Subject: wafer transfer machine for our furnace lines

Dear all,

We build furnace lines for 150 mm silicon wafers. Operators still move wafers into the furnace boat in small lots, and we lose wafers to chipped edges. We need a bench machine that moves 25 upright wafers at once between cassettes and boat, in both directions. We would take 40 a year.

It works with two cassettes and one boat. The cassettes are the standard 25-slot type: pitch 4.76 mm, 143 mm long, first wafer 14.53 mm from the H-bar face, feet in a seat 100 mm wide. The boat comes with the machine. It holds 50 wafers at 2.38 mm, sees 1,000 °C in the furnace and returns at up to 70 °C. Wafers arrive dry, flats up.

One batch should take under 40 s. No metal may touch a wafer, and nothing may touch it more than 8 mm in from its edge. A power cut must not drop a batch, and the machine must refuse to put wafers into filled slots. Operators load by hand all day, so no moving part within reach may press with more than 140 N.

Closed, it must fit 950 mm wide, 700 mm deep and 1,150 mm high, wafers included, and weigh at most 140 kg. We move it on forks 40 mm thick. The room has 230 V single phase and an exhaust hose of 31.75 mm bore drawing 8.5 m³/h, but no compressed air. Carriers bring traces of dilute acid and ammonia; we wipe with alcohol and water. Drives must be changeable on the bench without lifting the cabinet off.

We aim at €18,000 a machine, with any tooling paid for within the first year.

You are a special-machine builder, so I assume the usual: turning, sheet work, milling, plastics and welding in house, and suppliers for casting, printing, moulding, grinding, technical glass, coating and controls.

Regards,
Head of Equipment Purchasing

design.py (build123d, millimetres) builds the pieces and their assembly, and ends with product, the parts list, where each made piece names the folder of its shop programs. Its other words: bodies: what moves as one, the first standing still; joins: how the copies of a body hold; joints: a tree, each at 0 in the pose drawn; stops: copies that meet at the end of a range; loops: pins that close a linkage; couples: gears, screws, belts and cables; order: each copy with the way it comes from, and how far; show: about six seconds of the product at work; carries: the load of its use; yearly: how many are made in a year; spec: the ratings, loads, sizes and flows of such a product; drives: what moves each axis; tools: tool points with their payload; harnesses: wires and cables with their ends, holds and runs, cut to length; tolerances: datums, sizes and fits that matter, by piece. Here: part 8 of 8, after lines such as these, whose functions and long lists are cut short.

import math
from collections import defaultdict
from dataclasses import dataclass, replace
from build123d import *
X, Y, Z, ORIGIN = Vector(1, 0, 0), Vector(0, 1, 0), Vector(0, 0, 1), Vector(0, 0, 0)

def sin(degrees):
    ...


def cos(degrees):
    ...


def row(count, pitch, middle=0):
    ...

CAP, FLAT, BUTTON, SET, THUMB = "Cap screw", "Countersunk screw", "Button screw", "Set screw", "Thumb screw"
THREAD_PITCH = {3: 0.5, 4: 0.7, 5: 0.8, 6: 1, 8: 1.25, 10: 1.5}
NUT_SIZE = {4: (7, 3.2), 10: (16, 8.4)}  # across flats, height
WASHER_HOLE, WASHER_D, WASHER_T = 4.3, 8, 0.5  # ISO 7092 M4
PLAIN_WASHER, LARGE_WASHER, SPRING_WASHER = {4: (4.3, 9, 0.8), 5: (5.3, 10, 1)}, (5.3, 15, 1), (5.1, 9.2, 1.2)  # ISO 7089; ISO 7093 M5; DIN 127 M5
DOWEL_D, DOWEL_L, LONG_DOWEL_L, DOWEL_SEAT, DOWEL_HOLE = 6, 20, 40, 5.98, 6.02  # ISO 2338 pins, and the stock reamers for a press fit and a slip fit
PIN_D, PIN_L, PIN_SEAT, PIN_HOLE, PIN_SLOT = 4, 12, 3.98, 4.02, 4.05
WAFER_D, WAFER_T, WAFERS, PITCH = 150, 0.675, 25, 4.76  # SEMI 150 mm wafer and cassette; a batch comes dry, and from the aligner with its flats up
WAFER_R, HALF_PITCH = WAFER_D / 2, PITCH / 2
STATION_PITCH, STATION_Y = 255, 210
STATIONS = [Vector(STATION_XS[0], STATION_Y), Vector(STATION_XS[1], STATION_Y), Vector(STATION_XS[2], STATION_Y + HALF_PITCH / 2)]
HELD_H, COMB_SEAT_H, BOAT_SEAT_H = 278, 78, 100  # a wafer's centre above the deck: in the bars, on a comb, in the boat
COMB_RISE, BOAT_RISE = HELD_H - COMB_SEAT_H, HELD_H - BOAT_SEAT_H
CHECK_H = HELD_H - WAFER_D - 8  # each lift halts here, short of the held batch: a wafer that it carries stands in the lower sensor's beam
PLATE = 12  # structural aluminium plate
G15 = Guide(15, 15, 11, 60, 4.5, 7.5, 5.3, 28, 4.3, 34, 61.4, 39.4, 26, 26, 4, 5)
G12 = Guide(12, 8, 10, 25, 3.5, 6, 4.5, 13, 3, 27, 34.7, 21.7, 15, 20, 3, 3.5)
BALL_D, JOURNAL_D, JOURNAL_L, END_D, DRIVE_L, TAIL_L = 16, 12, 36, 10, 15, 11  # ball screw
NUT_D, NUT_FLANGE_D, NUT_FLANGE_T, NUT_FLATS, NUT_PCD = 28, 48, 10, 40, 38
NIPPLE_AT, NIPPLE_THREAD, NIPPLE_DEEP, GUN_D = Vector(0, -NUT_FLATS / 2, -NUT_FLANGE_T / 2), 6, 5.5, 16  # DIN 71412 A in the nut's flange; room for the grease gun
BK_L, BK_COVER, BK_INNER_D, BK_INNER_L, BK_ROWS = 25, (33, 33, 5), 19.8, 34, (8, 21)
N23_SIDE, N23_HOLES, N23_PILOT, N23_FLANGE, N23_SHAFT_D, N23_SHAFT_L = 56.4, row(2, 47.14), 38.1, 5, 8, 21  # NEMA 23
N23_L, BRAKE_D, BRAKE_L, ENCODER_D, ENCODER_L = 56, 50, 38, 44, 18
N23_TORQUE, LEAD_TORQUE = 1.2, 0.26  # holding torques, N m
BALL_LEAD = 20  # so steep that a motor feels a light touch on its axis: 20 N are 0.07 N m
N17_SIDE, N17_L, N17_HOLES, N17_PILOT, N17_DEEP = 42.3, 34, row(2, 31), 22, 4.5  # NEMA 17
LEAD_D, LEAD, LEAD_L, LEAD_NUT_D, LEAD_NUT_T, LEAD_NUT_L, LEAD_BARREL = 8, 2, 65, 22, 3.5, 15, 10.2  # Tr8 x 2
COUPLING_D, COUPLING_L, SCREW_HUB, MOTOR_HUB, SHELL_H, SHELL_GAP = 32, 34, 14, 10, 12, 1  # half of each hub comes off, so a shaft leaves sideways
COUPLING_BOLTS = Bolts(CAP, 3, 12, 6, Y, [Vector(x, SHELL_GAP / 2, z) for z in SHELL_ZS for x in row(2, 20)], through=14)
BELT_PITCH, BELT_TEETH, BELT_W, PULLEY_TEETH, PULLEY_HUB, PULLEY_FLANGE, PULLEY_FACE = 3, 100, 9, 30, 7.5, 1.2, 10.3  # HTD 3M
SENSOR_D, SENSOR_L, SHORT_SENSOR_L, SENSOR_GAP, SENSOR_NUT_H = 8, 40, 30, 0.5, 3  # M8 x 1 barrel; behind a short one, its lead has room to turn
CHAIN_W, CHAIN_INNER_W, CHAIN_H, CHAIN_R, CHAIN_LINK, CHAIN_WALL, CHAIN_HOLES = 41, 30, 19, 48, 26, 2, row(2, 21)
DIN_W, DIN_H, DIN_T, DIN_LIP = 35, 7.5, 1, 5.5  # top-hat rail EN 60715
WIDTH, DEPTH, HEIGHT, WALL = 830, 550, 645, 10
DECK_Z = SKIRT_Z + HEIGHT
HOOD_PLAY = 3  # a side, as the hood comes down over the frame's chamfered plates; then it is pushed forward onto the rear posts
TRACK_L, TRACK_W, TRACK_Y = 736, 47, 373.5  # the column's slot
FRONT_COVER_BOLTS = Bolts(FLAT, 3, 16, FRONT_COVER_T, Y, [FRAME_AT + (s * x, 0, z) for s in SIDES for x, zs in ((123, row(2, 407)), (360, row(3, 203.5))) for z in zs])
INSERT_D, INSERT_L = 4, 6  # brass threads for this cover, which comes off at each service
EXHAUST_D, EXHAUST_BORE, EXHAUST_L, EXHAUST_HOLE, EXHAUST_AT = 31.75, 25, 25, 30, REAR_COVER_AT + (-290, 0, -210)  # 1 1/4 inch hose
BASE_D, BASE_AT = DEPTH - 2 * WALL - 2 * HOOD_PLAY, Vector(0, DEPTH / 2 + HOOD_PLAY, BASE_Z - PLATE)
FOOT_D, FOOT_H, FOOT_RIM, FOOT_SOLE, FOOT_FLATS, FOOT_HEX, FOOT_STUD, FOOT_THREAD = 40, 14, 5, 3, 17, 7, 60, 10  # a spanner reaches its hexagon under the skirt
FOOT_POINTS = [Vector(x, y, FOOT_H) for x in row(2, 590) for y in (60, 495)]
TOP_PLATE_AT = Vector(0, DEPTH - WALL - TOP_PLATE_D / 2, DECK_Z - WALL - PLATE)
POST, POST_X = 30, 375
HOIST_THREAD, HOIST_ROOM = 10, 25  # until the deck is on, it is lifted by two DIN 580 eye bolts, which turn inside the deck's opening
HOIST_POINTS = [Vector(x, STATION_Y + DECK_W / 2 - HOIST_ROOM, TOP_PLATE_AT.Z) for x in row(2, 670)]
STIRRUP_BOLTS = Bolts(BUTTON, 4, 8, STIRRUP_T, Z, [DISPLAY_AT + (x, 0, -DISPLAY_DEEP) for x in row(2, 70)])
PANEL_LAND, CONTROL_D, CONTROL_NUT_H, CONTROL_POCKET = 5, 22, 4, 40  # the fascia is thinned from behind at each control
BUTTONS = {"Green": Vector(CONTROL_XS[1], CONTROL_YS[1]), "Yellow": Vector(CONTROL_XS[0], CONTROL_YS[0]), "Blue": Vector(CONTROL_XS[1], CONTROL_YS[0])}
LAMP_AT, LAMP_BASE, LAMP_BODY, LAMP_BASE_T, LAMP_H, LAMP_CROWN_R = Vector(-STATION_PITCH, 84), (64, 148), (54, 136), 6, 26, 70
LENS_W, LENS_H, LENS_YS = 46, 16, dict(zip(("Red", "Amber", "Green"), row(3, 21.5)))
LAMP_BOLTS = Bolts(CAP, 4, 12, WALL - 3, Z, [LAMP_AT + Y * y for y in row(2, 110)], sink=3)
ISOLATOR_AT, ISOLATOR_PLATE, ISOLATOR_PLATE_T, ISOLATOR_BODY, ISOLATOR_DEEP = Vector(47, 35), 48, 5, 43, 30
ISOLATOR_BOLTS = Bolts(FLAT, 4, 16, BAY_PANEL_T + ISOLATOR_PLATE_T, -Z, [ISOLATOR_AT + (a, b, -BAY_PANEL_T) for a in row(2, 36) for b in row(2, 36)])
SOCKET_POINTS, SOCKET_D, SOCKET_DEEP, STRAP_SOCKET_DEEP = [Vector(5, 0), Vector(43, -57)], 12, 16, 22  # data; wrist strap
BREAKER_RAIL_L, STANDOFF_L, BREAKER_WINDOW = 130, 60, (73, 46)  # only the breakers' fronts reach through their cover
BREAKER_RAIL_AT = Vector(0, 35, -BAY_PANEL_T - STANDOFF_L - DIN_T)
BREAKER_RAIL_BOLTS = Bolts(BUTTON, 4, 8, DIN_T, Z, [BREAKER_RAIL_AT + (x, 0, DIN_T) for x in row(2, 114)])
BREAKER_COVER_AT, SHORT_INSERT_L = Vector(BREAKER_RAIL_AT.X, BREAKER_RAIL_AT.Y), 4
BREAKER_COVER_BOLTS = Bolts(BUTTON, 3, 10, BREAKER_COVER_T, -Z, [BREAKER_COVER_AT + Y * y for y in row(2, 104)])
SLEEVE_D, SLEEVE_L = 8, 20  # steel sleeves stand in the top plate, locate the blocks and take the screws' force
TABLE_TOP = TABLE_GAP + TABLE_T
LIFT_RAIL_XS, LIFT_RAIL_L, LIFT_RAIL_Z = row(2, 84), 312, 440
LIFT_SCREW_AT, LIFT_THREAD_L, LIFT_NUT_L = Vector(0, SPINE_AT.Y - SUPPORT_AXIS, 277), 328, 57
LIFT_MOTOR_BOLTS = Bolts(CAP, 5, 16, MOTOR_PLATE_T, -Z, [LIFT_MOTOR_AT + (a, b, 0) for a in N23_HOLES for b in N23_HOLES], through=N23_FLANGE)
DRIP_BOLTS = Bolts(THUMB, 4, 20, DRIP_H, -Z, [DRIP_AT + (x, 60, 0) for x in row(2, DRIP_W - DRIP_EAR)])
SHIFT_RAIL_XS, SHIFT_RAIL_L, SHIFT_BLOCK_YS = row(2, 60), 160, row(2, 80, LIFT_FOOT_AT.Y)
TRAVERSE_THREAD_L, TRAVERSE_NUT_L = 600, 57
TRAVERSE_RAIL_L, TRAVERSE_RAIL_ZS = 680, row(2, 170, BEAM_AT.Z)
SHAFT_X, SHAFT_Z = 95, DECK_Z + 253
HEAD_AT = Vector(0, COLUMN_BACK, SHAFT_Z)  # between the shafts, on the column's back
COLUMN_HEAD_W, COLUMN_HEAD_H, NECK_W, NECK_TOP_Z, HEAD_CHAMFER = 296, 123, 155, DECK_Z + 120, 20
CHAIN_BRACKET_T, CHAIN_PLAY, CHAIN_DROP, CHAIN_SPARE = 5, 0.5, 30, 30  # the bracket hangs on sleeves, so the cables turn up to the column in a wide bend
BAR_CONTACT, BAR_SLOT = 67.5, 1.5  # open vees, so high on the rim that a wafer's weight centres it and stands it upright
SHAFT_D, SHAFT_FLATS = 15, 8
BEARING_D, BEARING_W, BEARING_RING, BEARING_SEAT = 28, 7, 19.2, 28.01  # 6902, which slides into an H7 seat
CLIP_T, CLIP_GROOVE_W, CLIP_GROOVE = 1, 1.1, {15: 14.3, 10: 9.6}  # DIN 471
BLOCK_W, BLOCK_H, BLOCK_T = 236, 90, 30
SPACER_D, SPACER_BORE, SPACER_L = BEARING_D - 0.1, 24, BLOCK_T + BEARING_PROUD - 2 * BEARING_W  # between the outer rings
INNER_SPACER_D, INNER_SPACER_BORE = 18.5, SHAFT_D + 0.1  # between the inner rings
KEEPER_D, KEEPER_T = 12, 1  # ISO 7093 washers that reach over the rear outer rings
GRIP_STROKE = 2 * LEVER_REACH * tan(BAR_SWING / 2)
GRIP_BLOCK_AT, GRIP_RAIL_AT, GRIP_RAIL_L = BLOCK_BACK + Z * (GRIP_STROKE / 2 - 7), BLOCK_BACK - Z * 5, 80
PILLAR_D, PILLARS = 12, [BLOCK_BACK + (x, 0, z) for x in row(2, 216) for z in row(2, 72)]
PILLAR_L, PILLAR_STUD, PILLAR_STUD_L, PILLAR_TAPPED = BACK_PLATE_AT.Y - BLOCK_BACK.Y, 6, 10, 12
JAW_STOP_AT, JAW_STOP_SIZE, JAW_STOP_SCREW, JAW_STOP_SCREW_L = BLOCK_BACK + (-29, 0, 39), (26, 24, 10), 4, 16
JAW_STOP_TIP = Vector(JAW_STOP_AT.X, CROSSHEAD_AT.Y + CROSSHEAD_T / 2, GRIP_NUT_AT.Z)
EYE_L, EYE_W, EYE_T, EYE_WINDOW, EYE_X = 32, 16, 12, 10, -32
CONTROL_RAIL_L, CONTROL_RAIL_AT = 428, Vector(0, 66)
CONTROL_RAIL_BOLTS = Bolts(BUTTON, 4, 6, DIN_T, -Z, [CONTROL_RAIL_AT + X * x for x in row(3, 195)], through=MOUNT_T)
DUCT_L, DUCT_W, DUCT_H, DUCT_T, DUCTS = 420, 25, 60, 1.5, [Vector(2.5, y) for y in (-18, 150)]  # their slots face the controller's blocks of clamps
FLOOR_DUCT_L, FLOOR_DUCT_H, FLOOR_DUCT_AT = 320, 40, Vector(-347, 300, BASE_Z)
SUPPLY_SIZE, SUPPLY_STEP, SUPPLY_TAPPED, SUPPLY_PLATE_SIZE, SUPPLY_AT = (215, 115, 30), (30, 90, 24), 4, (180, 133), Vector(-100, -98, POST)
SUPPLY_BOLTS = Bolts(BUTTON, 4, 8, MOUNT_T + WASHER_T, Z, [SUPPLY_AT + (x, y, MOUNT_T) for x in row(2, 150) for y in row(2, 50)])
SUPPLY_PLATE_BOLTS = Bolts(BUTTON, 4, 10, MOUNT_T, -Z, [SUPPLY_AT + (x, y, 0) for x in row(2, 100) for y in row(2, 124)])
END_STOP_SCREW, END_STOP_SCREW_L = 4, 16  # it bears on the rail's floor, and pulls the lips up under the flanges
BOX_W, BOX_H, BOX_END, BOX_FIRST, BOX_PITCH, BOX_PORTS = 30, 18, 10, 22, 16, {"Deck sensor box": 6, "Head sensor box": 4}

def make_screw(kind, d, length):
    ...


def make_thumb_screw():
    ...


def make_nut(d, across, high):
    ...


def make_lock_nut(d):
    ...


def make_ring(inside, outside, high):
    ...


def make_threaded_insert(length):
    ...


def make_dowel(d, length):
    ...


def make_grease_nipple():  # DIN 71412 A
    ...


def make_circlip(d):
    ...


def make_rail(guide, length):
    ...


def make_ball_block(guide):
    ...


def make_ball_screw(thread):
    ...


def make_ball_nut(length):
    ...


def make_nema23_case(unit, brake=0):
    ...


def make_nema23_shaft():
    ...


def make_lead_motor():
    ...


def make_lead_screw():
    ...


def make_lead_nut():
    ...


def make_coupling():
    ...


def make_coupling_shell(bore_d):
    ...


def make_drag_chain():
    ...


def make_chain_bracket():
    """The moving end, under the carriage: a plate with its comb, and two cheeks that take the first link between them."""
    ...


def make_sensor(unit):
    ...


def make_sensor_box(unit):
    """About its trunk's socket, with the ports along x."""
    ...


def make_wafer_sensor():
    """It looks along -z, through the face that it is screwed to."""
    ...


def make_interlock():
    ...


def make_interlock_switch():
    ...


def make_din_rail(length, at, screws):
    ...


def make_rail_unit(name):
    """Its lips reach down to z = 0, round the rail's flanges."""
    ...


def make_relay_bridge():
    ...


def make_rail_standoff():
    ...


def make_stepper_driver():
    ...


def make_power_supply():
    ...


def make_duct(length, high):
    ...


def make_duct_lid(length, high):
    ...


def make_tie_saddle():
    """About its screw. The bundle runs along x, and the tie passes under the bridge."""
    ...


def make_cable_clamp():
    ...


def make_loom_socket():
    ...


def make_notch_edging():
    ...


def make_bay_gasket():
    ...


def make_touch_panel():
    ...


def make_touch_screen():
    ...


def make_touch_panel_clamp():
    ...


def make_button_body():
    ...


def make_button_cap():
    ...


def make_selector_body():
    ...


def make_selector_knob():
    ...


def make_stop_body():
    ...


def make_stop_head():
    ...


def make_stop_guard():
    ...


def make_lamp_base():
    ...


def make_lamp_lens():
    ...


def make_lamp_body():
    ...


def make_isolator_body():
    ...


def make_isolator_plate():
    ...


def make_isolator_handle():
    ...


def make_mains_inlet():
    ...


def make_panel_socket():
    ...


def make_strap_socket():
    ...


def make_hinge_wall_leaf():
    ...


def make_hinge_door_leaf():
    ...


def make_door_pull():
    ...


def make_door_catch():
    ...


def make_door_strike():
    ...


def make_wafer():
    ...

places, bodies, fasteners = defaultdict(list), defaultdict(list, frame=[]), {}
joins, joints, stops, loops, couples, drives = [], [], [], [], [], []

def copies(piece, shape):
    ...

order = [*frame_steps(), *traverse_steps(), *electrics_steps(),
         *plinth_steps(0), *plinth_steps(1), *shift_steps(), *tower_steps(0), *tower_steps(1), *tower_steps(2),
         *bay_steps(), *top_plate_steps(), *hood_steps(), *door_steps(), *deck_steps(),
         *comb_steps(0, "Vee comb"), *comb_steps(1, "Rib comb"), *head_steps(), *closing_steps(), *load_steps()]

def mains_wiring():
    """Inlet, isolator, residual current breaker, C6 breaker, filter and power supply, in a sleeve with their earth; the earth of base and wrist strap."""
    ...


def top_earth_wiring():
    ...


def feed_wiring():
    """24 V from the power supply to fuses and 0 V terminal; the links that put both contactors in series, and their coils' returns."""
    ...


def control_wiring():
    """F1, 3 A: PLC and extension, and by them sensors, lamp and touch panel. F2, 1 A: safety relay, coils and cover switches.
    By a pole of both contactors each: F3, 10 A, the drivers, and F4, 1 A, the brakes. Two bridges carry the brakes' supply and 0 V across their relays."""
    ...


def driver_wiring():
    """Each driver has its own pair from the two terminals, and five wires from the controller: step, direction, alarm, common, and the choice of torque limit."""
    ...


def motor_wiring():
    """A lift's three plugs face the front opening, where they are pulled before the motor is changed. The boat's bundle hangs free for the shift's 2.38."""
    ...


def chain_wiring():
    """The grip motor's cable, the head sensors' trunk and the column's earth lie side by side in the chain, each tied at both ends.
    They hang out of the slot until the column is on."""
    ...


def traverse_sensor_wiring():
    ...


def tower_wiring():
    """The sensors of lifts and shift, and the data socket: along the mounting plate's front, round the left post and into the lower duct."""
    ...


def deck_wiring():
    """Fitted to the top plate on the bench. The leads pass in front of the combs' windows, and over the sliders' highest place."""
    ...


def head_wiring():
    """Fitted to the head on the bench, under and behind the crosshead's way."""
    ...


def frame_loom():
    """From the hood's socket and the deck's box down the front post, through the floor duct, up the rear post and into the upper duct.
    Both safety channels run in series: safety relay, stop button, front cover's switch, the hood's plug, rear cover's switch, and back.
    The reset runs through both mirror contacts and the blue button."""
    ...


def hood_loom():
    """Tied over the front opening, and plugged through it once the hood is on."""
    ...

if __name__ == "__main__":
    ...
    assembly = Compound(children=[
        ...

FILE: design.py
        *copies("Dowel", make_dowel(DOWEL_D, DOWEL_L)),  # Dowel
        *copies("Long dowel", make_dowel(DOWEL_D, LONG_DOWEL_L)),  # Long dowel
        *copies("Locating pin", make_dowel(PIN_D, PIN_L)),  # Locating pin
        *copies("Grease nipple", make_grease_nipple()),  # Grease nipple
        *copies("Keeper washer", make_ring(WASHER_HOLE, KEEPER_D, KEEPER_T)),  # Keeper washer
        *copies("Nest sleeve", make_ring(WASHER_HOLE, SLEEVE_D, SLEEVE_L)),  # Nest sleeve
        *copies("Small washer", make_ring(WASHER_HOLE, WASHER_D, WASHER_T)),  # Small washer
        *copies("Washer M4", make_ring(*PLAIN_WASHER[4])),  # Washer M4
        *copies("Washer M5", make_ring(*PLAIN_WASHER[5])),  # Washer M5
        *copies("Large washer", make_ring(*LARGE_WASHER)),  # Large washer
        *copies("Spring washer", make_ring(*SPRING_WASHER)),  # Spring washer
        *copies("Threaded insert", make_threaded_insert(INSERT_L)),  # Threaded insert
        *copies("Short insert", make_threaded_insert(SHORT_INSERT_L)),  # Short insert
        *copies("Notch edging", make_notch_edging()),  # Notch edging
        *copies("Bay gasket", make_bay_gasket()),  # Bay gasket
        *copies("Control rail", make_din_rail(CONTROL_RAIL_L, CONTROL_RAIL_AT, CONTROL_RAIL_BOLTS)),  # Control rail
        *copies("Rail end stop", make_rail_unit("Rail end stop")),  # Rail end stop
        *copies("Earth terminal", make_rail_unit("Earth terminal")),  # Earth terminal
        *copies("Fuse module", make_rail_unit("Fuse module")),  # Fuse module
        *copies("Terminal", make_rail_unit("Terminal")),  # Terminal
        *copies("Mains filter", make_rail_unit("Mains filter")),  # Mains filter
        *copies("Contactor", make_rail_unit("Contactor")),  # Contactor
        *copies("Safety relay", make_rail_unit("Safety relay")),  # Safety relay
        *copies("Brake relay", make_rail_unit("Brake relay")),  # Brake relay
        *copies("PLC", make_rail_unit("PLC")),  # PLC
        *copies("PLC extension", make_rail_unit("PLC extension")),  # PLC extension
        *copies("Stepper driver", make_stepper_driver()),  # Stepper driver
        *copies("Power supply", make_power_supply()),  # Power supply
        *copies("Supply spacer", make_nut(SUPPLY_PLATE_BOLTS.d, NUT_SIZE[4][0], POST)),  # Supply spacer
        *copies("Wiring duct", make_duct(DUCT_L, DUCT_H)),  # Wiring duct
        *copies("Drag chain", make_drag_chain()),  # Drag chain
        *copies("Chain bracket", make_chain_bracket()),  # Chain bracket
        *copies("Chain spacer", make_ring(WASHER_HOLE, SLEEVE_D, CHAIN_DROP)),  # Chain spacer
        *copies("Floor duct", make_duct(FLOOR_DUCT_L, FLOOR_DUCT_H)),  # Floor duct
        *copies("Wiring duct lid", make_duct_lid(DUCT_L, DUCT_H)),  # Wiring duct lid
        *copies("Floor duct lid", make_duct_lid(FLOOR_DUCT_L, FLOOR_DUCT_H)),  # Floor duct lid
        *copies("Relay bridge", make_relay_bridge()),  # Relay bridge
        *copies("Loom socket", make_loom_socket()),  # Loom socket
        *copies("Deck sensor box", make_sensor_box("Deck sensor box")),  # Deck sensor box
        *copies("Head sensor box", make_sensor_box("Head sensor box")),  # Head sensor box
        *copies("Cable clamp", make_cable_clamp()),  # Cable clamp
        *copies("Tie saddle", make_tie_saddle()),  # Tie saddle
        *copies("Lead screw motor", make_lead_motor()),  # Lead screw motor
        *copies("Lead screw", make_lead_screw()),  # Lead screw
        *copies("Lead nut", make_lead_nut()),  # Lead nut
        *copies("Shift rail", make_rail(G15, SHIFT_RAIL_L)),  # Shift rail
        *copies("Shift block", make_ball_block(G15)),  # Shift block
        *copies("Lift ball screw", make_ball_screw(LIFT_THREAD_L)),  # Lift ball screw
        *copies("Lift ball nut", make_ball_nut(LIFT_NUT_L)),  # Lift ball nut
        *copies("Lift motor", make_nema23_case("Lift motor", BRAKE_L)),  # Lift motor
        *copies("Lift motor shaft", make_nema23_shaft()),  # Lift motor shaft
        *copies("Lift coupling", make_coupling()),  # Lift coupling
        *copies("Motor hub shell", make_coupling_shell(N23_SHAFT_D)),  # Motor hub shell
        *copies("Screw hub shell", make_coupling_shell(END_D)),  # Screw hub shell
        *copies("Thumb screw", make_thumb_screw()),  # Thumb screw
        *copies("Lift rail", make_rail(G15, LIFT_RAIL_L)),  # Lift rail
        *copies("Lift block", make_ball_block(G15)),  # Lift block
        *copies("Isolator body", make_isolator_body()),  # Isolator body
        *copies("Isolator plate", make_isolator_plate()),  # Isolator plate
        *copies("Mains inlet", make_mains_inlet()),  # Mains inlet
        *copies("Panel socket", make_panel_socket()),  # Panel socket
        *copies("Strap socket", make_strap_socket()),  # Strap socket
        *copies("Panel nut M22", make_nut(CONTROL_D, 27, CONTROL_NUT_H)),  # Panel nut M22
        *copies("Panel nut M12", make_nut(SOCKET_D, 16, CONTROL_NUT_H)),  # Panel nut M12
        *copies("Rail standoff", make_rail_standoff()),  # Rail standoff
        *copies("Tray standoff", make_rail_standoff()),  # Tray standoff
        *copies("Breaker rail", make_din_rail(BREAKER_RAIL_L, BREAKER_RAIL_AT, BREAKER_RAIL_BOLTS)),  # Breaker rail
        *copies("Residual current breaker", make_rail_unit("Residual current breaker")),  # Residual current breaker
        *copies("Circuit breaker", make_rail_unit("Circuit breaker")),  # Circuit breaker
        *copies("Optical sensor", make_sensor("Optical sensor")),  # Optical sensor
        *copies("Boat sensor", make_sensor("Boat sensor")),  # Boat sensor
        *copies("Wafer sensor", make_wafer_sensor()),  # Wafer sensor
        *copies("Interlock switch", make_interlock_switch()),  # Interlock switch
        *copies("Interlock actuator", make_interlock()),  # Interlock actuator
        *copies("Touch panel", make_touch_panel()),  # Touch panel
        *copies("Touch screen", make_touch_screen()),  # Touch screen
        *copies("Touch panel clamp", make_touch_panel_clamp()),  # Touch panel clamp
        *copies("Lamp base", make_lamp_base()),  # Lamp base
        *copies("Lamp body", make_lamp_body()),  # Lamp body
        *copies("Red lens", make_lamp_lens()),  # Red lens
        *copies("Amber lens", make_lamp_lens()),  # Amber lens
        *copies("Green lens", make_lamp_lens()),  # Green lens
        *copies("Emergency stop guard", make_stop_guard()),  # Emergency stop guard
        *copies("Green button cap", make_button_cap()),  # Green button cap
        *copies("Green button body", make_button_body()),  # Green button body
        *copies("Yellow button cap", make_button_cap()),  # Yellow button cap
        *copies("Yellow button body", make_button_body()),  # Yellow button body
        *copies("Blue button cap", make_button_cap()),  # Blue button cap
        *copies("Blue button body", make_button_body()),  # Blue button body
        *copies("Emergency stop head", make_stop_head()),  # Emergency stop head
        *copies("Emergency stop body", make_stop_body()),  # Emergency stop body
        *copies("Selector knob", make_selector_knob()),  # Selector knob
        *copies("Selector body", make_selector_body()),  # Selector body
        *copies("Hinge wall leaf", make_hinge_wall_leaf()),  # Hinge wall leaf
        *copies("Hinge door leaf", make_hinge_door_leaf()),  # Hinge door leaf
        *copies("Door catch", make_door_catch()),  # Door catch
        *copies("Door strike", make_door_strike()),  # Door strike
        *copies("Isolator handle", make_isolator_handle()),  # Isolator handle
        *copies("Door pull", make_door_pull()),  # Door pull
        *copies("Bearing outer ring", make_ring(BEARING_RING + 0.1, BEARING_D, BEARING_W)),  # Bearing outer ring
        *copies("Bearing inner ring", make_ring(SHAFT_D, BEARING_RING, BEARING_W)),  # Bearing inner ring
        *copies("Circlip 15", make_circlip(SHAFT_D)),  # Circlip 15
        *copies("Grip rail", make_rail(G12, GRIP_RAIL_L)),  # Grip rail
        *copies("Grip block", make_ball_block(G12)),  # Grip block
        *copies("Wafer", make_wafer()),  # Wafer
        *copies("Button screw M3x10", make_screw(BUTTON, 3, 10)),  # Button screw M3x10
        *copies("Button screw M4x6", make_screw(BUTTON, 4, 6)),  # Button screw M4x6
        *copies("Button screw M4x8", make_screw(BUTTON, 4, 8)),  # Button screw M4x8
        *copies("Button screw M4x10", make_screw(BUTTON, 4, 10)),  # Button screw M4x10
        *copies("Button screw M4x16", make_screw(BUTTON, 4, 16)),  # Button screw M4x16
        *copies("Button screw M5x20", make_screw(BUTTON, 5, 20)),  # Button screw M5x20
        *copies("Button screw M8x25", make_screw(BUTTON, 8, 25)),  # Button screw M8x25
        *copies("Cap screw M3x8", make_screw(CAP, 3, 8)),  # Cap screw M3x8
        *copies("Cap screw M3x10", make_screw(CAP, 3, 10)),  # Cap screw M3x10
        *copies("Cap screw M3x12", make_screw(CAP, 3, 12)),  # Cap screw M3x12
        *copies("Cap screw M3x16", make_screw(CAP, 3, 16)),  # Cap screw M3x16
        *copies("Cap screw M4x12", make_screw(CAP, 4, 12)),  # Cap screw M4x12
        *copies("Cap screw M4x16", make_screw(CAP, 4, 16)),  # Cap screw M4x16
        *copies("Cap screw M4x20", make_screw(CAP, 4, 20)),  # Cap screw M4x20
        *copies("Cap screw M4x25", make_screw(CAP, 4, 25)),  # Cap screw M4x25
        *copies("Cap screw M4x30", make_screw(CAP, 4, 30)),  # Cap screw M4x30
        *copies("Cap screw M4x45", make_screw(CAP, 4, 45)),  # Cap screw M4x45
        *copies("Cap screw M5x12", make_screw(CAP, 5, 12)),  # Cap screw M5x12
        *copies("Cap screw M5x16", make_screw(CAP, 5, 16)),  # Cap screw M5x16
        *copies("Cap screw M5x20", make_screw(CAP, 5, 20)),  # Cap screw M5x20
        *copies("Cap screw M5x25", make_screw(CAP, 5, 25)),  # Cap screw M5x25
        *copies("Cap screw M5x45", make_screw(CAP, 5, 45)),  # Cap screw M5x45
        *copies("Cap screw M5x55", make_screw(CAP, 5, 55)),  # Cap screw M5x55
        *copies("Cap screw M6x20", make_screw(CAP, 6, 20)),  # Cap screw M6x20
        *copies("Cap screw M6x40", make_screw(CAP, 6, 40)),  # Cap screw M6x40
        *copies("Cap screw M6x45", make_screw(CAP, 6, 45)),  # Cap screw M6x45
        *copies("Countersunk screw M3x10", make_screw(FLAT, 3, 10)),  # Countersunk screw M3x10
        *copies("Countersunk screw M3x12", make_screw(FLAT, 3, 12)),  # Countersunk screw M3x12
        *copies("Countersunk screw M3x16", make_screw(FLAT, 3, 16)),  # Countersunk screw M3x16
        *copies("Countersunk screw M4x12", make_screw(FLAT, 4, 12)),  # Countersunk screw M4x12
        *copies("Countersunk screw M4x14", make_screw(FLAT, 4, 14)),  # Countersunk screw M4x14
        *copies("Countersunk screw M4x16", make_screw(FLAT, 4, 16)),  # Countersunk screw M4x16
        *copies("Countersunk screw M4x20", make_screw(FLAT, 4, 20)),  # Countersunk screw M4x20
        *copies("Countersunk screw M5x20", make_screw(FLAT, 5, 20)),  # Countersunk screw M5x20
        *copies("Countersunk screw M5x25", make_screw(FLAT, 5, 25)),  # Countersunk screw M5x25
        *copies("Countersunk screw M8x30", make_screw(FLAT, 8, 30)),  # Countersunk screw M8x30
        *copies("Set screw M4x5", make_screw(SET, 4, 5)),  # Set screw M4x5
        *copies("Set screw M4x6", make_screw(SET, 4, 6)),  # Set screw M4x6
        *copies("Set screw M4x16", make_screw(SET, 4, 16)),  # Set screw M4x16
        *copies("Nut M4", make_nut(4, *NUT_SIZE[4])),  # Nut M4
        *copies("Lock nut M4", make_lock_nut(4)),  # Lock nut M4
        *copies("Lock nut M5", make_lock_nut(5)),  # Lock nut M5
        *copies("Nut M10", make_nut(10, *NUT_SIZE[10])),  # Nut M10
    ])


# ================================================================ the product
def made(material, finish, *names):
    return {name: {"folder": name.lower().replace(" ", "_"), "material": material, "finish": finish} for name in names}


def bought(sold_as, material, finish, grams, *threads, **words):
    return {"bought": sold_as, "material": material, "finish": finish, "grams": grams, **({"threads": list(threads)} if threads else {}), **words}


def thread(male, d, pitch, z0, z1, x=0, y=0):
    return {"male": male, "d": d, "pitch": pitch, "from": [x, y, z0], "to": [x, y, z1]}


def guide_set(kind, guide, size, length, rail_grams, block_grams):
    name = f"profile rail and carriage {size}, standard, {length} long"
    taps = [thread(False, guide.thread, THREAD_PITCH[guide.thread], guide.height, guide.height - guide.deep, a, b) for a, b in guide.block_holes()]
    return {f"{kind} rail": bought(name, "bearing steel", "ground steel", rail_grams), f"{kind} block": bought(name, "bearing steel", "ground steel", block_grams, *taps)}


def ball_set(kind, length, nut_length, screw_grams, nut_grams):
    name = f"ball screw and nut {BALL_D} x {BALL_LEAD}, thread {length} long"
    return {f"{kind} ball screw": bought(name, "bearing steel", "bright steel", screw_grams, thread(True, BALL_D, BALL_LEAD, 0, length), thread(True, JOURNAL_D, 1, -JOURNAL_L, 14 - JOURNAL_L)),
            f"{kind} ball nut": bought(name, "bearing steel", "grey steel", nut_grams, thread(False, BALL_D, BALL_LEAD, -NUT_FLANGE_T, nut_length - NUT_FLANGE_T),
                                       {"male": False, "d": NIPPLE_THREAD, "pitch": 1, "from": list(NIPPLE_AT), "to": list(NIPPLE_AT + Y * (NIPPLE_DEEP + 2))})}


def pulley(bore_d, grams):
    return bought(f"timing pulley HTD 3M, {PULLEY_TEETH} teeth, {BELT_W} mm belt, bore {bore_d}", "aluminium 6061", "aluminium", grams,
                  *({"male": False, "d": 4, "pitch": THREAD_PITCH[4], "from": list(way * bore_d / 2 + Z * PULLEY_HUB / 2), "to": list(way * 10 + Z * PULLEY_HUB / 2)} for way in (X, Y)))


ALU, WHITE, CREAM, DARK = "aluminium 6061-T6", "#f6f1ea plastic", "#e6d9a8 plastic", "#5a514d anodised aluminium"
FIXED_SUPPORT, FREE_SUPPORT = "fixed screw support BK12, block 60 x 43, axis 25 high", "free screw support BF12, block 60 x 43, axis 25 high"
TRAVERSE_MOTOR = f"stepper motor NEMA 23 with sockets, {N23_L} long, D shaft 8, {N23_TORQUE} N m, 24 V 2.8 A, with encoder of 1000 lines"
LIFT_MOTOR = f"{TRAVERSE_MOTOR} and spring brake 1 N m 4 W, flange tapped"
COUPLING = f"bellows coupling with split hubs, 4.5 N m, {COUPLING_D} x {COUPLING_L}, bores {N23_SHAFT_D} and {END_D}"
LEAD_MOTOR = f"lead screw stepper motor 17 x 34, Tr8 x 2, {LEAD_L} long, 1.5 A, with socket"
TOUCH_PANEL, LAMP = "touch panel 3.5 inch, cut-out 96 x 75, 24 V 3 W", "wall signal lamp, three colours with buzzer, M12 socket, 24 V 3 W"
EMERGENCY_STOP = "emergency stop with round body 22 mm, 30 mm head, twist release, 2 NC, 24 V 3 A"
SELECTOR, ISOLATOR = "metal selector switch 22 mm, bezel 26, 2 positions, maintained, 24 V 3 A", "main isolator switch 230 V 16 A, 2-pole, red bar handle, plate 48 x 48"
HINGE, CATCH = "plastic butt hinge 50 x 46", "magnetic catch 32 x 20, strike plate 30 x 12, 3 kg"
LEVELLING_FOOT = f"levelling foot, fixed base M{FOOT_THREAD} x {FOOT_STUD}, base {FOOT_D}, 150 kg"
BARREL = thread(True, CONTROL_D, 1, 0, -16)
SENSOR_THREAD, SHORT_SENSOR_THREAD = (thread(True, SENSOR_D, 1, 0, 3 - long) for long in (SENSOR_L, SHORT_SENSOR_L))

pieces = {
    **made(ALU, "aluminium", "Base plate", "Fork bar", "Front post", "Beam post", "Rear post", "Side brace", "Mounting plate", "Supply plate", "Chain tray",
           "Lift foot", "Lift plinth", "Lift spine", "Lift cheek", "Lift motor plate", "Lift slider", "Lift blade", "Shift nut plate", "Shift bracket",
           "Traverse beam", "Traverse motor plate", "Carriage", "Nut housing",
           "Head block", "Crosshead", "Grip motor shelf", "Jaw sensor plate", "Jaw stop block", "Head pillar", "Bearing spacer", "Inner spacer"),
    **made(ALU, DARK, "Column", "Cable cover"),
    **made(ALU, "#f6f1ea paint", "Top plate", "Head back plate"),
    **made("PP", WHITE, "Left wall", "Right wall", "Front wall", "Cover frame", "Front cover", "Fascia", "Top panel", "Deck", "Back wall", "Rear cover",
           "Actuator pad", "Exhaust stub", "Bay cheek", "Bay shelf", "Catch shelf", "Inlet panel", "Breaker panel", "Head cover", "Drip dish", "Drip tray"),
    **made("PP", "black plastic", "Gutter"),
    **made("PVC", WHITE, "Breaker cover"),
    **made("PVC", "#5f9c96 clear plastic", "Door"),
    **made("PVDF", "white plastic", "Nest rail", "Nest front block", "Nest rear block", "Boat table", "Boat rail", "Boat stop"),
    **made("PEEK", CREAM, "Vee comb", "Rib comb", "Gripper bar"),
    **made("PTFE", "white plastic", "Shaft collar"),
    **made("quartz glass", "clear", "Boat end", "Boat rod"),
    **made("stainless steel 17-4PH", "#46413f polished steel", "Gripper shaft"),  # bar as sold, aged to H1150
    **made("stainless steel 304", "stainless steel", "Gripper lever", "Belt guard", "Pulley guard"),
    **fasteners,
    **{f"Nut M{d}": {"bought": f"ISO4032 M{d}", "material": "stainless steel 304", "finish": "stainless steel"} for d in NUT_SIZE},
    **{f"Lock nut M{d}": {"bought": f"{standard} M{d}", "material": "stainless steel 304", "finish": "stainless steel"} for d, standard in ((4, "ISO10511"), (5, "ISO7040"))},
    **{f"Washer M{d}": {"bought": f"ISO7089 M{d}", "material": "stainless steel 304", "finish": "stainless steel"} for d in PLAIN_WASHER},
    "Dowel": {"bought": f"ISO2338 {DOWEL_D}x{DOWEL_L}"},
    "Long dowel": {"bought": f"ISO2338 {DOWEL_D}x{LONG_DOWEL_L}"},
    "Locating pin": {"bought": f"ISO2338 {PIN_D}x{PIN_L}"},
    THUMB: bought(f"knurled thumb screw DIN 653 M{DRIP_BOLTS.d} x {DRIP_BOLTS.length}", "stainless steel 303", "stainless steel", 7,
                  thread(True, DRIP_BOLTS.d, THREAD_PITCH[DRIP_BOLTS.d], 0, -DRIP_BOLTS.length)),
    "Keeper washer": bought("large washer ISO 7093 M4, 4.3 x 12 x 1", "stainless steel 304", "stainless steel", 0.8),
    "Small washer": bought("small washer ISO 7092 M4, 4.3 x 8 x 0.5", "stainless steel 304", "stainless steel", 0.14),
    "Nest sleeve": bought(f"spacer sleeve {WASHER_HOLE} x {SLEEVE_D} x {SLEEVE_L}", "stainless steel 316", "stainless steel", 5.7),
    "Large washer": bought("large washer ISO 7093 M5, 5.3 x 15 x 1", "stainless steel 304", "stainless steel", 1.2),
    "Spring washer": bought("spring lock washer M5, DIN 127 B, 5.1 x 9.2 x 1.2", "zinc steel", "zinc steel", 0.36),
    "Threaded insert": {"bought": f"INSERT M{FRONT_COVER_BOLTS.d}x{INSERT_L}"},
    "Short insert": {"bought": f"INSERT M{BREAKER_COVER_BOLTS.d}x{SHORT_INSERT_L}"},
    "Grease nipple": bought("grease nipple M6, DIN 71412 A, straight", "zinc steel", "zinc steel", 3.1, thread(True, NIPPLE_THREAD, 1, -NIPPLE_DEEP, 0)),
    "Bearing outer ring": {"bought": "BEARING 6902"},
    "Bearing inner ring": {"bought": "BEARING 6902"},
    **{f"Circlip {d}": bought(f"shaft circlip DIN 471 {d} x 1, groove {groove} x 1.1", "spring steel", "blackened steel", 0.5, flexible=True) for d, groove in CLIP_GROOVE.items()},
    "Levelling foot stud": bought(LEVELLING_FOOT, "zinc steel", "zinc steel", 38, thread(True, FOOT_THREAD, THREAD_PITCH[FOOT_THREAD], 0, FOOT_STUD)),
    "Levelling foot base": bought(LEVELLING_FOOT, "pa6", "black plastic", 6.6),
    **guide_set("Traverse", G15, "15", TRAVERSE_RAIL_L, 985, 180), **guide_set("Lift", G15, "15", LIFT_RAIL_L, 460, 180),
    **guide_set("Shift", G15, "15", SHIFT_RAIL_L, 230, 180), **guide_set("Grip", G12, "miniature 12", GRIP_RAIL_L, 52, 34),
    **ball_set("Traverse", TRAVERSE_THREAD_L, TRAVERSE_NUT_L, 915, 241), **ball_set("Lift", LIFT_THREAD_L, LIFT_NUT_L, 535, 220),
    "Fixed support": bought(FIXED_SUPPORT, "steel C45", "blackened steel", 361),
    "Fixed support bearings": bought(FIXED_SUPPORT, "bearing steel", "ground steel", 39, thread(False, JOURNAL_D, 1, -BK_INNER_L, 8 - BK_INNER_L)),
    "Free support": bought(FREE_SUPPORT, "steel C45", "blackened steel", 258),
    "Free support bearing": bought(FREE_SUPPORT, "bearing steel", "ground steel", 20),
    "Traverse motor": bought(TRAVERSE_MOTOR, "laminated steel", "black paint", 780),
    "Traverse motor shaft": bought(TRAVERSE_MOTOR, "stainless steel 303", "ground steel", 24),
    "Lift motor": bought(LIFT_MOTOR, "laminated steel", "black paint", 1130,
                         *(thread(False, LIFT_MOTOR_BOLTS.d, THREAD_PITCH[LIFT_MOTOR_BOLTS.d], 0, -N23_FLANGE, a, b) for a in N23_HOLES for b in N23_HOLES)),
    "Lift motor shaft": bought(LIFT_MOTOR, "stainless steel 303", "ground steel", 24),
    "Lead screw motor": bought(LEAD_MOTOR, "laminated steel", "black paint", 220, *(thread(False, 3, THREAD_PITCH[3], 0, -N17_DEEP, a, b) for a in N17_HOLES for b in N17_HOLES)),
    "Lead screw": bought(LEAD_MOTOR, "stainless steel 304", "rolled steel", 30, thread(True, LEAD_D, LEAD, 3, LEAD_L)),
    "Lead nut": bought(LEAD_MOTOR, "brass", "brass", 14, thread(False, LEAD_D, LEAD, LEAD_NUT_T - LEAD_NUT_L, LEAD_NUT_T)),
    **{f"{end} hub shell": bought(COUPLING, "aluminium 6061", "aluminium", 9) for end in ("Motor", "Screw")},
    "Lift coupling": bought(COUPLING, "aluminium hubs, stainless steel bellows", "aluminium", 40,
                            *({"male": False, "d": 3, "pitch": THREAD_PITCH[3], "from": list(p), "to": list(p + Y * 10)} for p in COUPLING_BOLTS.points)),
    "Screw pulley": pulley(END_D, 23),
    "Motor pulley": pulley(N23_SHAFT_D, 24),
    "Traverse belt": bought("timing belt round-tooth 3 mm, 9 wide, endless, 300 long, 100 teeth", "rubber", "black rubber", 6, flexible=True),
    "Buffer": bought("rubber bumper 12 x 15 with steel sleeve, screw hole M4", "rubber PU", "black rubber", 3),
    "Drag chain": bought(f"drag chain 15 x 30 inside, R {CHAIN_R}, shortened for a travel of 510, fixed end with tie comb", "pa6 glass filled", "black plastic", 160),
    "Chain bracket": bought("end bracket for drag chain 15 x 30 with tie comb, two holes at 21", "pa6 glass filled", "black plastic", 11),
    "Chain spacer": bought(f"spacer sleeve {WASHER_HOLE} x {SLEEVE_D} x {CHAIN_DROP}", "stainless steel 316", "stainless steel", 8.6),
    "Inductive sensor": bought(f"inductive sensor M8 x {SHORT_SENSOR_L}, flush, 2 mm, PNP 24 V", "brass, nickel plated", "nickel", 7, SHORT_SENSOR_THREAD),
    "Shift sensor": bought(f"inductive sensor M8 x {SENSOR_L}, flush, 2 mm, PNP 24 V", "brass, nickel plated", "nickel", 9, SENSOR_THREAD),
    **{name: bought(f"passive sensor distributor box, {ports} ports M8, trunk M12 8 pins, 24 V", "PBT-GF30", "black plastic", grams)
       for (name, ports), grams in zip(BOX_PORTS.items(), (85, 65))},
    "Optical sensor": bought("photoelectric sensor M8 x 40, convergent beam, 1 to 3 mm, PNP 24 V", "stainless steel 303", "stainless steel", 9, SENSOR_THREAD),
    "Boat sensor": bought("photoelectric sensor M8 x 40, convergent beam for clear glass, 20 to 26 mm, PNP 24 V", "stainless steel 303", "stainless steel", 9, SENSOR_THREAD),
    "Wafer sensor": bought(f"flat photoelectric sensor {EYE_L} x {EYE_W} x {EYE_T}, background suppression for glossy faces, 30 to 250 mm, PNP 24 V", "PBT-GF30", "blue plastic", 9),
    "Interlock switch": bought("non-contact safety door switch 42 x 25 x 18, transponder coded, two inputs and two outputs for series wiring, M8 socket, 24 V 1 W",
                               "PBT-GF30", "red plastic", 30),
    "Interlock actuator": bought("coded transponder tag 42 x 25 x 18, passive", "PBT-GF30", "red plastic", 20),
    "Sensor nut": bought("panel nut M8 x 1", "brass, nickel plated", "nickel", 2.5, thread(False, SENSOR_D, 1, 0, SENSOR_NUT_H)),
    "Panel nut M22": bought("panel nut M22 x 1", "brass, nickel plated", "nickel", 8, thread(False, CONTROL_D, 1, 0, CONTROL_NUT_H)),
    "Panel nut M12": bought("panel nut M12 x 1", "brass, nickel plated", "nickel", 3.5, thread(False, SOCKET_D, 1, 0, CONTROL_NUT_H)),
    "Control rail": bought(f"top-hat rail 35 x 7.5, {CONTROL_RAIL_L} long", "mild steel", "zinc steel", 135),
    "Breaker rail": bought(f"top-hat rail 35 x 7.5, {BREAKER_RAIL_L} long", "mild steel", "zinc steel", 47),

    **{name: bought(f"hexagon spacer M4 x {STANDOFF_L}, tapped through, 10 across flats", "brass, nickel plated", "nickel", 37, thread(False, 4, THREAD_PITCH[4], 0, STANDOFF_L))
       for name in ("Rail standoff", "Tray standoff")},
    "Supply spacer": bought(f"hexagon spacer M4 x {POST}, tapped through, 7 across flats", "brass, nickel plated", "nickel", 8, thread(False, 4, THREAD_PITCH[4], 0, POST)),
    "Rail end stop": bought("rail end stop, screw clamp M4", "PA6 V0", "grey plastic", 10, thread(False, END_STOP_SCREW, THREAD_PITCH[END_STOP_SCREW], DIN_LIP, DIN_LIP + END_STOP_SCREW_L)),
    "Fuse module": bought("rail fuse module 24 V 20 A, one feed, four blade fuses of 3, 1, 10 and 1 A, multiple outputs", "PA6-GF30 V0", "light grey plastic", 60),
    "PLC": bought("compact PLC with pulse outputs for six axes, 14 in, 12 out, two RS-485 ports, three-wire push-in clamps, 24 V 12 W", "pc v0", "light grey plastic", 415),
    "PLC extension": bought("extension for the compact PLC, 16 in, 16 out, three-wire push-in clamps, 24 V 3 W", "pc v0", "light grey plastic", 310),
    "Safety relay": bought("safety relay 24 V, two channels, with feedback loop and monitored reset", "PA6-GF30 V0", "yellow plastic", 180),
    "Contactor": bought("contactor 3-pole 20 A DC-1, with mirror contact, coil 24 V DC", "PA6-GF30 V0", "light grey plastic", 220),
    "Brake relay": bought("interface relay 24 V 6 A, with a clamp for the load's return and a suppressor", "PA6-GF30 V0", "light grey plastic", 30),
    "Mains filter": bought("rail mains filter 250 V 6 A", "PA6-GF30 V0", "light grey plastic", 150),
    "Terminal": bought("rail distribution terminal, 18 clamps 2.5 mm2, 24 A", "PA6-GF30 V0", "light grey plastic", 38),
    "Earth terminal": bought("rail earth terminal, 4 clamps 2.5 mm2", "PA6-GF30 V0", "green plastic", 10),
    "Circuit breaker": bought("circuit breaker 2-pole C6 230 V", "PA6-GF30 V0", "light grey plastic", 135),
    "Residual current breaker": bought("residual current breaker 2-pole 16 A 30 mA", "PA6-GF30 V0", "light grey plastic", 180),
    "Stepper driver": bought("closed-loop stepper driver 24 V 4.2 A, step and direction, encoder input, torque limit each way, lag and stall alarm", "aluminium", "black paint", 230),
    "Power supply": bought("enclosed power supply 24 V 350 W, 14.6 A, 215 x 115 x 30", "aluminium", "aluminium", 760,
                           *(thread(False, 4, THREAD_PITCH[4], 0, SUPPLY_TAPPED, p.X - SUPPLY_AT.X, p.Y - SUPPLY_AT.Y) for p in SUPPLY_BOLTS.points)),
    **{name: bought(f"slotted wiring duct {DUCT_W} x {high} with lid, {length} long", "PVC", "grey plastic", grams) for name, length, high, grams in (
        ("Wiring duct", DUCT_L, DUCT_H, 95), ("Wiring duct lid", DUCT_L, DUCT_H, 19),
        ("Floor duct", FLOOR_DUCT_L, FLOOR_DUCT_H, 57), ("Floor duct lid", FLOOR_DUCT_L, FLOOR_DUCT_H, 14))},
    "Tie saddle": bought("screw-on saddle M4 for cable ties up to 4.8 wide, nylon", "pa66", "natural white nylon", 0.5),
    "Cable clamp": bought("strain relief clamp for two cables of 5 to 6, nylon, two screws M3 at 26", "pa66", "black plastic", 1),
    "Relay bridge": bought("plug-in bridge, 3 poles at 6.2, 6 A", "copper", "red plastic", 2),
    "Loom socket": bought("terminal module D-sub 25 female to push-in clamps, screw flanges, 3 A a pin", "PA6-GF30 V0", "green plastic", 55),
    "Notch edging": bought("self-adhesive grommet strip for 4 mm sheet", "rubber EPDM", "black rubber", 3),
    "Bay gasket": bought(f"T-section sealing strip of closed-cell EPDM foam, for a gap of {HOOD_PLAY}, white, by the metre", "foam", WHITE, 3),
    "Earth lug": bought("ring terminal M5, 1.5 to 2.5 mm2", "copper", "tin", 1.5),
    "Touch panel": bought(TOUCH_PANEL, "pc-abs v0", "#2b231f plastic", 190,
                          *(thread(False, 4, THREAD_PITCH[4], p.Z, p.Z + STIRRUP_BOLTS.length, p.X) for p in STIRRUP_BOLTS.points)),
    "Touch screen": bought(TOUCH_PANEL, "glass", "#67564b plastic", 10),
    "Touch panel clamp": bought(TOUCH_PANEL, "mild steel", "zinc steel", 55),
    "Lamp base": bought(LAMP, "abs", "#f3ecc8 plastic", 40, *(thread(False, 4, THREAD_PITCH[4], 0, LAMP_BASE_T, 0, p.Y - LAMP_AT.Y) for p in LAMP_BOLTS.points)),
    "Lamp body": bought(LAMP, "abs", "chrome", 110),
    **{f"{colour} lens": bought(LAMP, "pc", f"{shade} plastic", 5) for colour, shade in zip(LENS_YS, ("#a3121f", "#c2531a", "#0f7a62"))},
    **{f"{colour} button body": bought(f"panel push button 22 mm, momentary, {colour.lower()}, 2 NO, tabs 2.8, 5 A", "stainless steel 304", "chrome", 30, BARREL) for colour in BUTTONS},
    **{f"{colour} button cap": bought(f"panel push button 22 mm, momentary, {colour.lower()}, 2 NO, tabs 2.8, 5 A", "pc", f"{shade} plastic", 3)
       for colour, shade in zip(BUTTONS, ("#14501a", "#f7d21e", "#1414c8"))},
    "Selector body": bought(SELECTOR, "stainless steel 304", "#4a403a paint", 30, BARREL),
    "Selector knob": bought(SELECTOR, "stainless steel 304", "chrome", 12),
    "Emergency stop body": bought(EMERGENCY_STOP, "pa6", "black plastic", 42, BARREL),
    "Emergency stop head": bought(EMERGENCY_STOP, "pa6", "#b00d14 plastic", 12),
    "Emergency stop guard": bought("guard collar for emergency stop 22 mm", "pa6", "yellow plastic", 9),
    "Isolator body": bought(ISOLATOR, "pa66", "black plastic", 80, *(thread(False, 4, THREAD_PITCH[4], p.Z, p.Z - 8, p.X - ISOLATOR_AT.X, p.Y - ISOLATOR_AT.Y) for p in ISOLATOR_BOLTS.points)),
    "Isolator plate": bought(ISOLATOR, "pa66", "yellow plastic", 12),
    "Isolator handle": bought(ISOLATOR, "pa66", "#b00d14 plastic", 18),
    "Mains inlet": bought("round mains inlet connector 22 mm, 3 pins, earthed shell, 250 V 10 A", "brass, nickel plated", "nickel", 55, BARREL),
    "Panel socket": bought("circular connector M12 A, 4 pins, panel, front mount", "pa66", "black plastic", 8, thread(True, SOCKET_D, 1, 0, -12)),
    "Strap socket": bought("earth socket for a wrist strap's 4 mm plug, M12 x 1, front mount", "pa6", "black plastic", 4.2, thread(True, SOCKET_D, 1, 0, -STRAP_SOCKET_DEEP)),
    "Hinge wall leaf": bought(HINGE, "PA6-GF30", "black plastic", 12),
    "Hinge door leaf": bought(HINGE, "PA6-GF30", "black plastic", 8),
    "Door pull": bought("recessed pull 34 x 76, push-in", "abs", "black plastic", 12),
    "Door catch": bought(CATCH, "abs", "white plastic", 9),
    "Door strike": bought(CATCH, "mild steel", "white paint", 3.2),
    "Wafer": bought("wafer 150 x 0.675", "crystal silicon", "#5a3c10 paint", 28, prop=True),
}
pieces["Base plate"]["threads"] = [thread(False, FOOT_THREAD, THREAD_PITCH[FOOT_THREAD], 0, PLATE, p.X, p.Y - BASE_AT.Y) for p in FOOT_POINTS]
pieces["Top plate"]["threads"] = [thread(False, HOIST_THREAD, THREAD_PITCH[HOIST_THREAD], 0, PLATE, p.X, p.Y - TOP_PLATE_AT.Y) for p in HOIST_POINTS]
pieces["Jaw stop block"]["threads"] = [thread(False, JAW_STOP_SCREW, THREAD_PITCH[JAW_STOP_SCREW], *row(2, JAW_STOP_SIZE[2]), y=JAW_STOP_TIP.Y - JAW_STOP_AT.Y)]
pieces["Head pillar"]["threads"] = [thread(True, PILLAR_STUD, THREAD_PITCH[PILLAR_STUD], -2, -PILLAR_STUD_L)]
pieces["Head block"]["threads"] = [{"male": False, "d": PILLAR_STUD, "pitch": THREAD_PITCH[PILLAR_STUD], "from": list(p - HEAD_AT), "to": list(p - HEAD_AT - Y * PILLAR_TAPPED)} for p in PILLARS]

product = {
    "name": "Three-station batch wafer transfer machine",
    "yearly": 40,
    "pieces": pieces,
    "bodies": dict(bodies),
    "joins": joins,
    "joints": joints,
    "stops": stops,
    "loops": loops,
    "couples": couples,
    "drives": drives,
    "tools": [{"on": "Gripper bar-1", "at": list(STATIONS[0] + (-WAFER_R * sin(BAR_CONTACT), 0, DECK_Z + HELD_H - WAFER_R * cos(BAR_CONTACT))), "payload_kg": 0.7},
              {"on": "Gripper bar-2", "at": list(STATIONS[0] + (WAFER_R * sin(BAR_CONTACT), 0, DECK_Z + HELD_H - WAFER_R * cos(BAR_CONTACT))), "payload_kg": 0.7},
              {"on": "Vee comb-1", "at": list(STATIONS[0] + Z * DECK_Z), "payload_kg": 0.7},
              {"on": "Rib comb-1", "at": list(STATIONS[1] + Z * DECK_Z), "payload_kg": 0.7},
              {"on": "Boat table-1", "at": list(STATIONS[2] + Z * (DECK_Z + TABLE_TOP)), "payload_kg": 1.4}],
    "carries": [{"on": ["Gripper bar-1", "Gripper bar-2"], "newtons": 14}, {"on": ["Boat table-1"], "newtons": 14}],  # fifty wafers
    # One axis runs at a time and the others idle at half current, so about 80 W is shed inside: 8 K over the room, by walls and exhaust.
    # The wafer space has no guard, so lifts and traverse get only 20 N more than weight, friction and ramp need. A hand or a jam makes the axis lag; at 0.2 mm its
    # driver trips, and the PLC backs it off by 25. The loaded boat table, the heaviest edge that closes, then presses with 44 + 20 N. The last 25 mm of each
    # closing and each hand-over are crept at 10 mm/s. After a stop, the blue button first backs off the axis that moved last.
    # Each lift's brake holds 350 N through a coupling that cannot slip.
    # A comb moves only while both corners of its cassette are seated. Under loaded bars, a lift goes on from its halt only if the lower wafer sensor sees nothing,
    # or the boat has stayed on its table since the machine put the first batch into it.
    # The side door opens only on the breakers' finger-safe fronts, in a screwed cover, and so has no switch.
    "harnesses": [wiring().words for wiring in (control_wiring, driver_wiring, feed_wiring, traverse_sensor_wiring, chain_wiring, motor_wiring, mains_wiring, tower_wiring,
                                                deck_wiring, top_earth_wiring, frame_loom, hood_loom, head_wiring)],
    "order": order,
    # the jaws' bearings: both spacers are so alike that the keepers don't clamp through the balls
    "tolerances": {"Head block": {"datums": [list(ORIGIN)], "features": [{"at": [0, BLOCK_T, 0], "place": 0.1}]},
                   **{name: {"datums": [[r, 0, 0]], "features": [{"at": [r, 0, SPACER_L], "place": 0.02}]}
                      for name, r in (("Bearing spacer", (SPACER_D + SPACER_BORE) / 4), ("Inner spacer", (INNER_SPACER_D + INNER_SPACER_BORE) / 4))}},
    "show": [{"move": {"traverse": STATION_PITCH}, "seconds": 0.6},
             {"move": {"middle lift": CHECK_H - COMB_SEAT_H}, "seconds": 0.2},
             {"move": {"middle lift": COMB_RISE}, "seconds": 0.5},
             {"move": {"grip": GRIP_STROKE}, "seconds": 0.3},
             {"move": {"middle lift": 0, "wafers": -COMB_RISE}, "seconds": 0.6},
             {"move": {"middle lift": COMB_RISE, "wafers": 0}, "seconds": 0.6},
             {"move": {"grip": 0}, "seconds": 0.3},
             {"move": {"middle lift": 0}, "seconds": 0.5},
             {"move": {"traverse": 2 * STATION_PITCH, "boat shift": HALF_PITCH}, "seconds": 0.6},
             {"move": {"boat lift": CHECK_H - BOAT_SEAT_H}, "seconds": 0.2},
             {"move": {"boat lift": BOAT_RISE}, "seconds": 0.5},
             {"move": {"grip": GRIP_STROKE}, "seconds": 0.3},
             {"move": {"boat lift": 0, "wafers": -BOAT_RISE}, "seconds": 0.6},
             {"move": {"left lift": COMB_RISE}, "seconds": 0.5}],
    "spec": {"size": [WIDTH, DEPTH + EXHAUST_L, SHAFT_Z + COLUMN_HEAD_H / 2],  # over the walls, the exhaust stub and the column; without controls, hinges and wafers
             "grams": 115000,
             "wafer": WAFER_D, "volts": 230, "watts": 350, "range_c": [15, 35],
             "mates": [["Wafer-1", "wafer 150"], ["Nest rear block-1", "cassette nest 150"], ["Nest rear block-2", "cassette nest 150"], ["Exhaust stub-1", "tube 31.75"]],
             "flows": [{"of": "air", "bar": 0, "in": [0, TRACK_Y, DECK_Z - WALL / 2], "out": list(EXHAUST_AT + Y * EXHAUST_L), "bore": EXHAUST_BORE}],  # the exhaust draws it down the slot
             # no liquid is fed to the machine: these faces meet damp wipes, and the traces that a rinsed and dried carrier brings along
             "wetted": ["Vee comb-1", "Rib comb-1", "Gripper bar-1", "Gripper bar-2", "Boat rod-1", "Boat end-1", "Deck-1",
                        "Nest rail-1", "Nest front block-1", "Nest rear block-1", "Boat table-1", "Boat rail-1", "Boat stop-1"],
             "meets": ["DI water", "IPA", "dilute HCl", "dilute NH4OH"]},
}
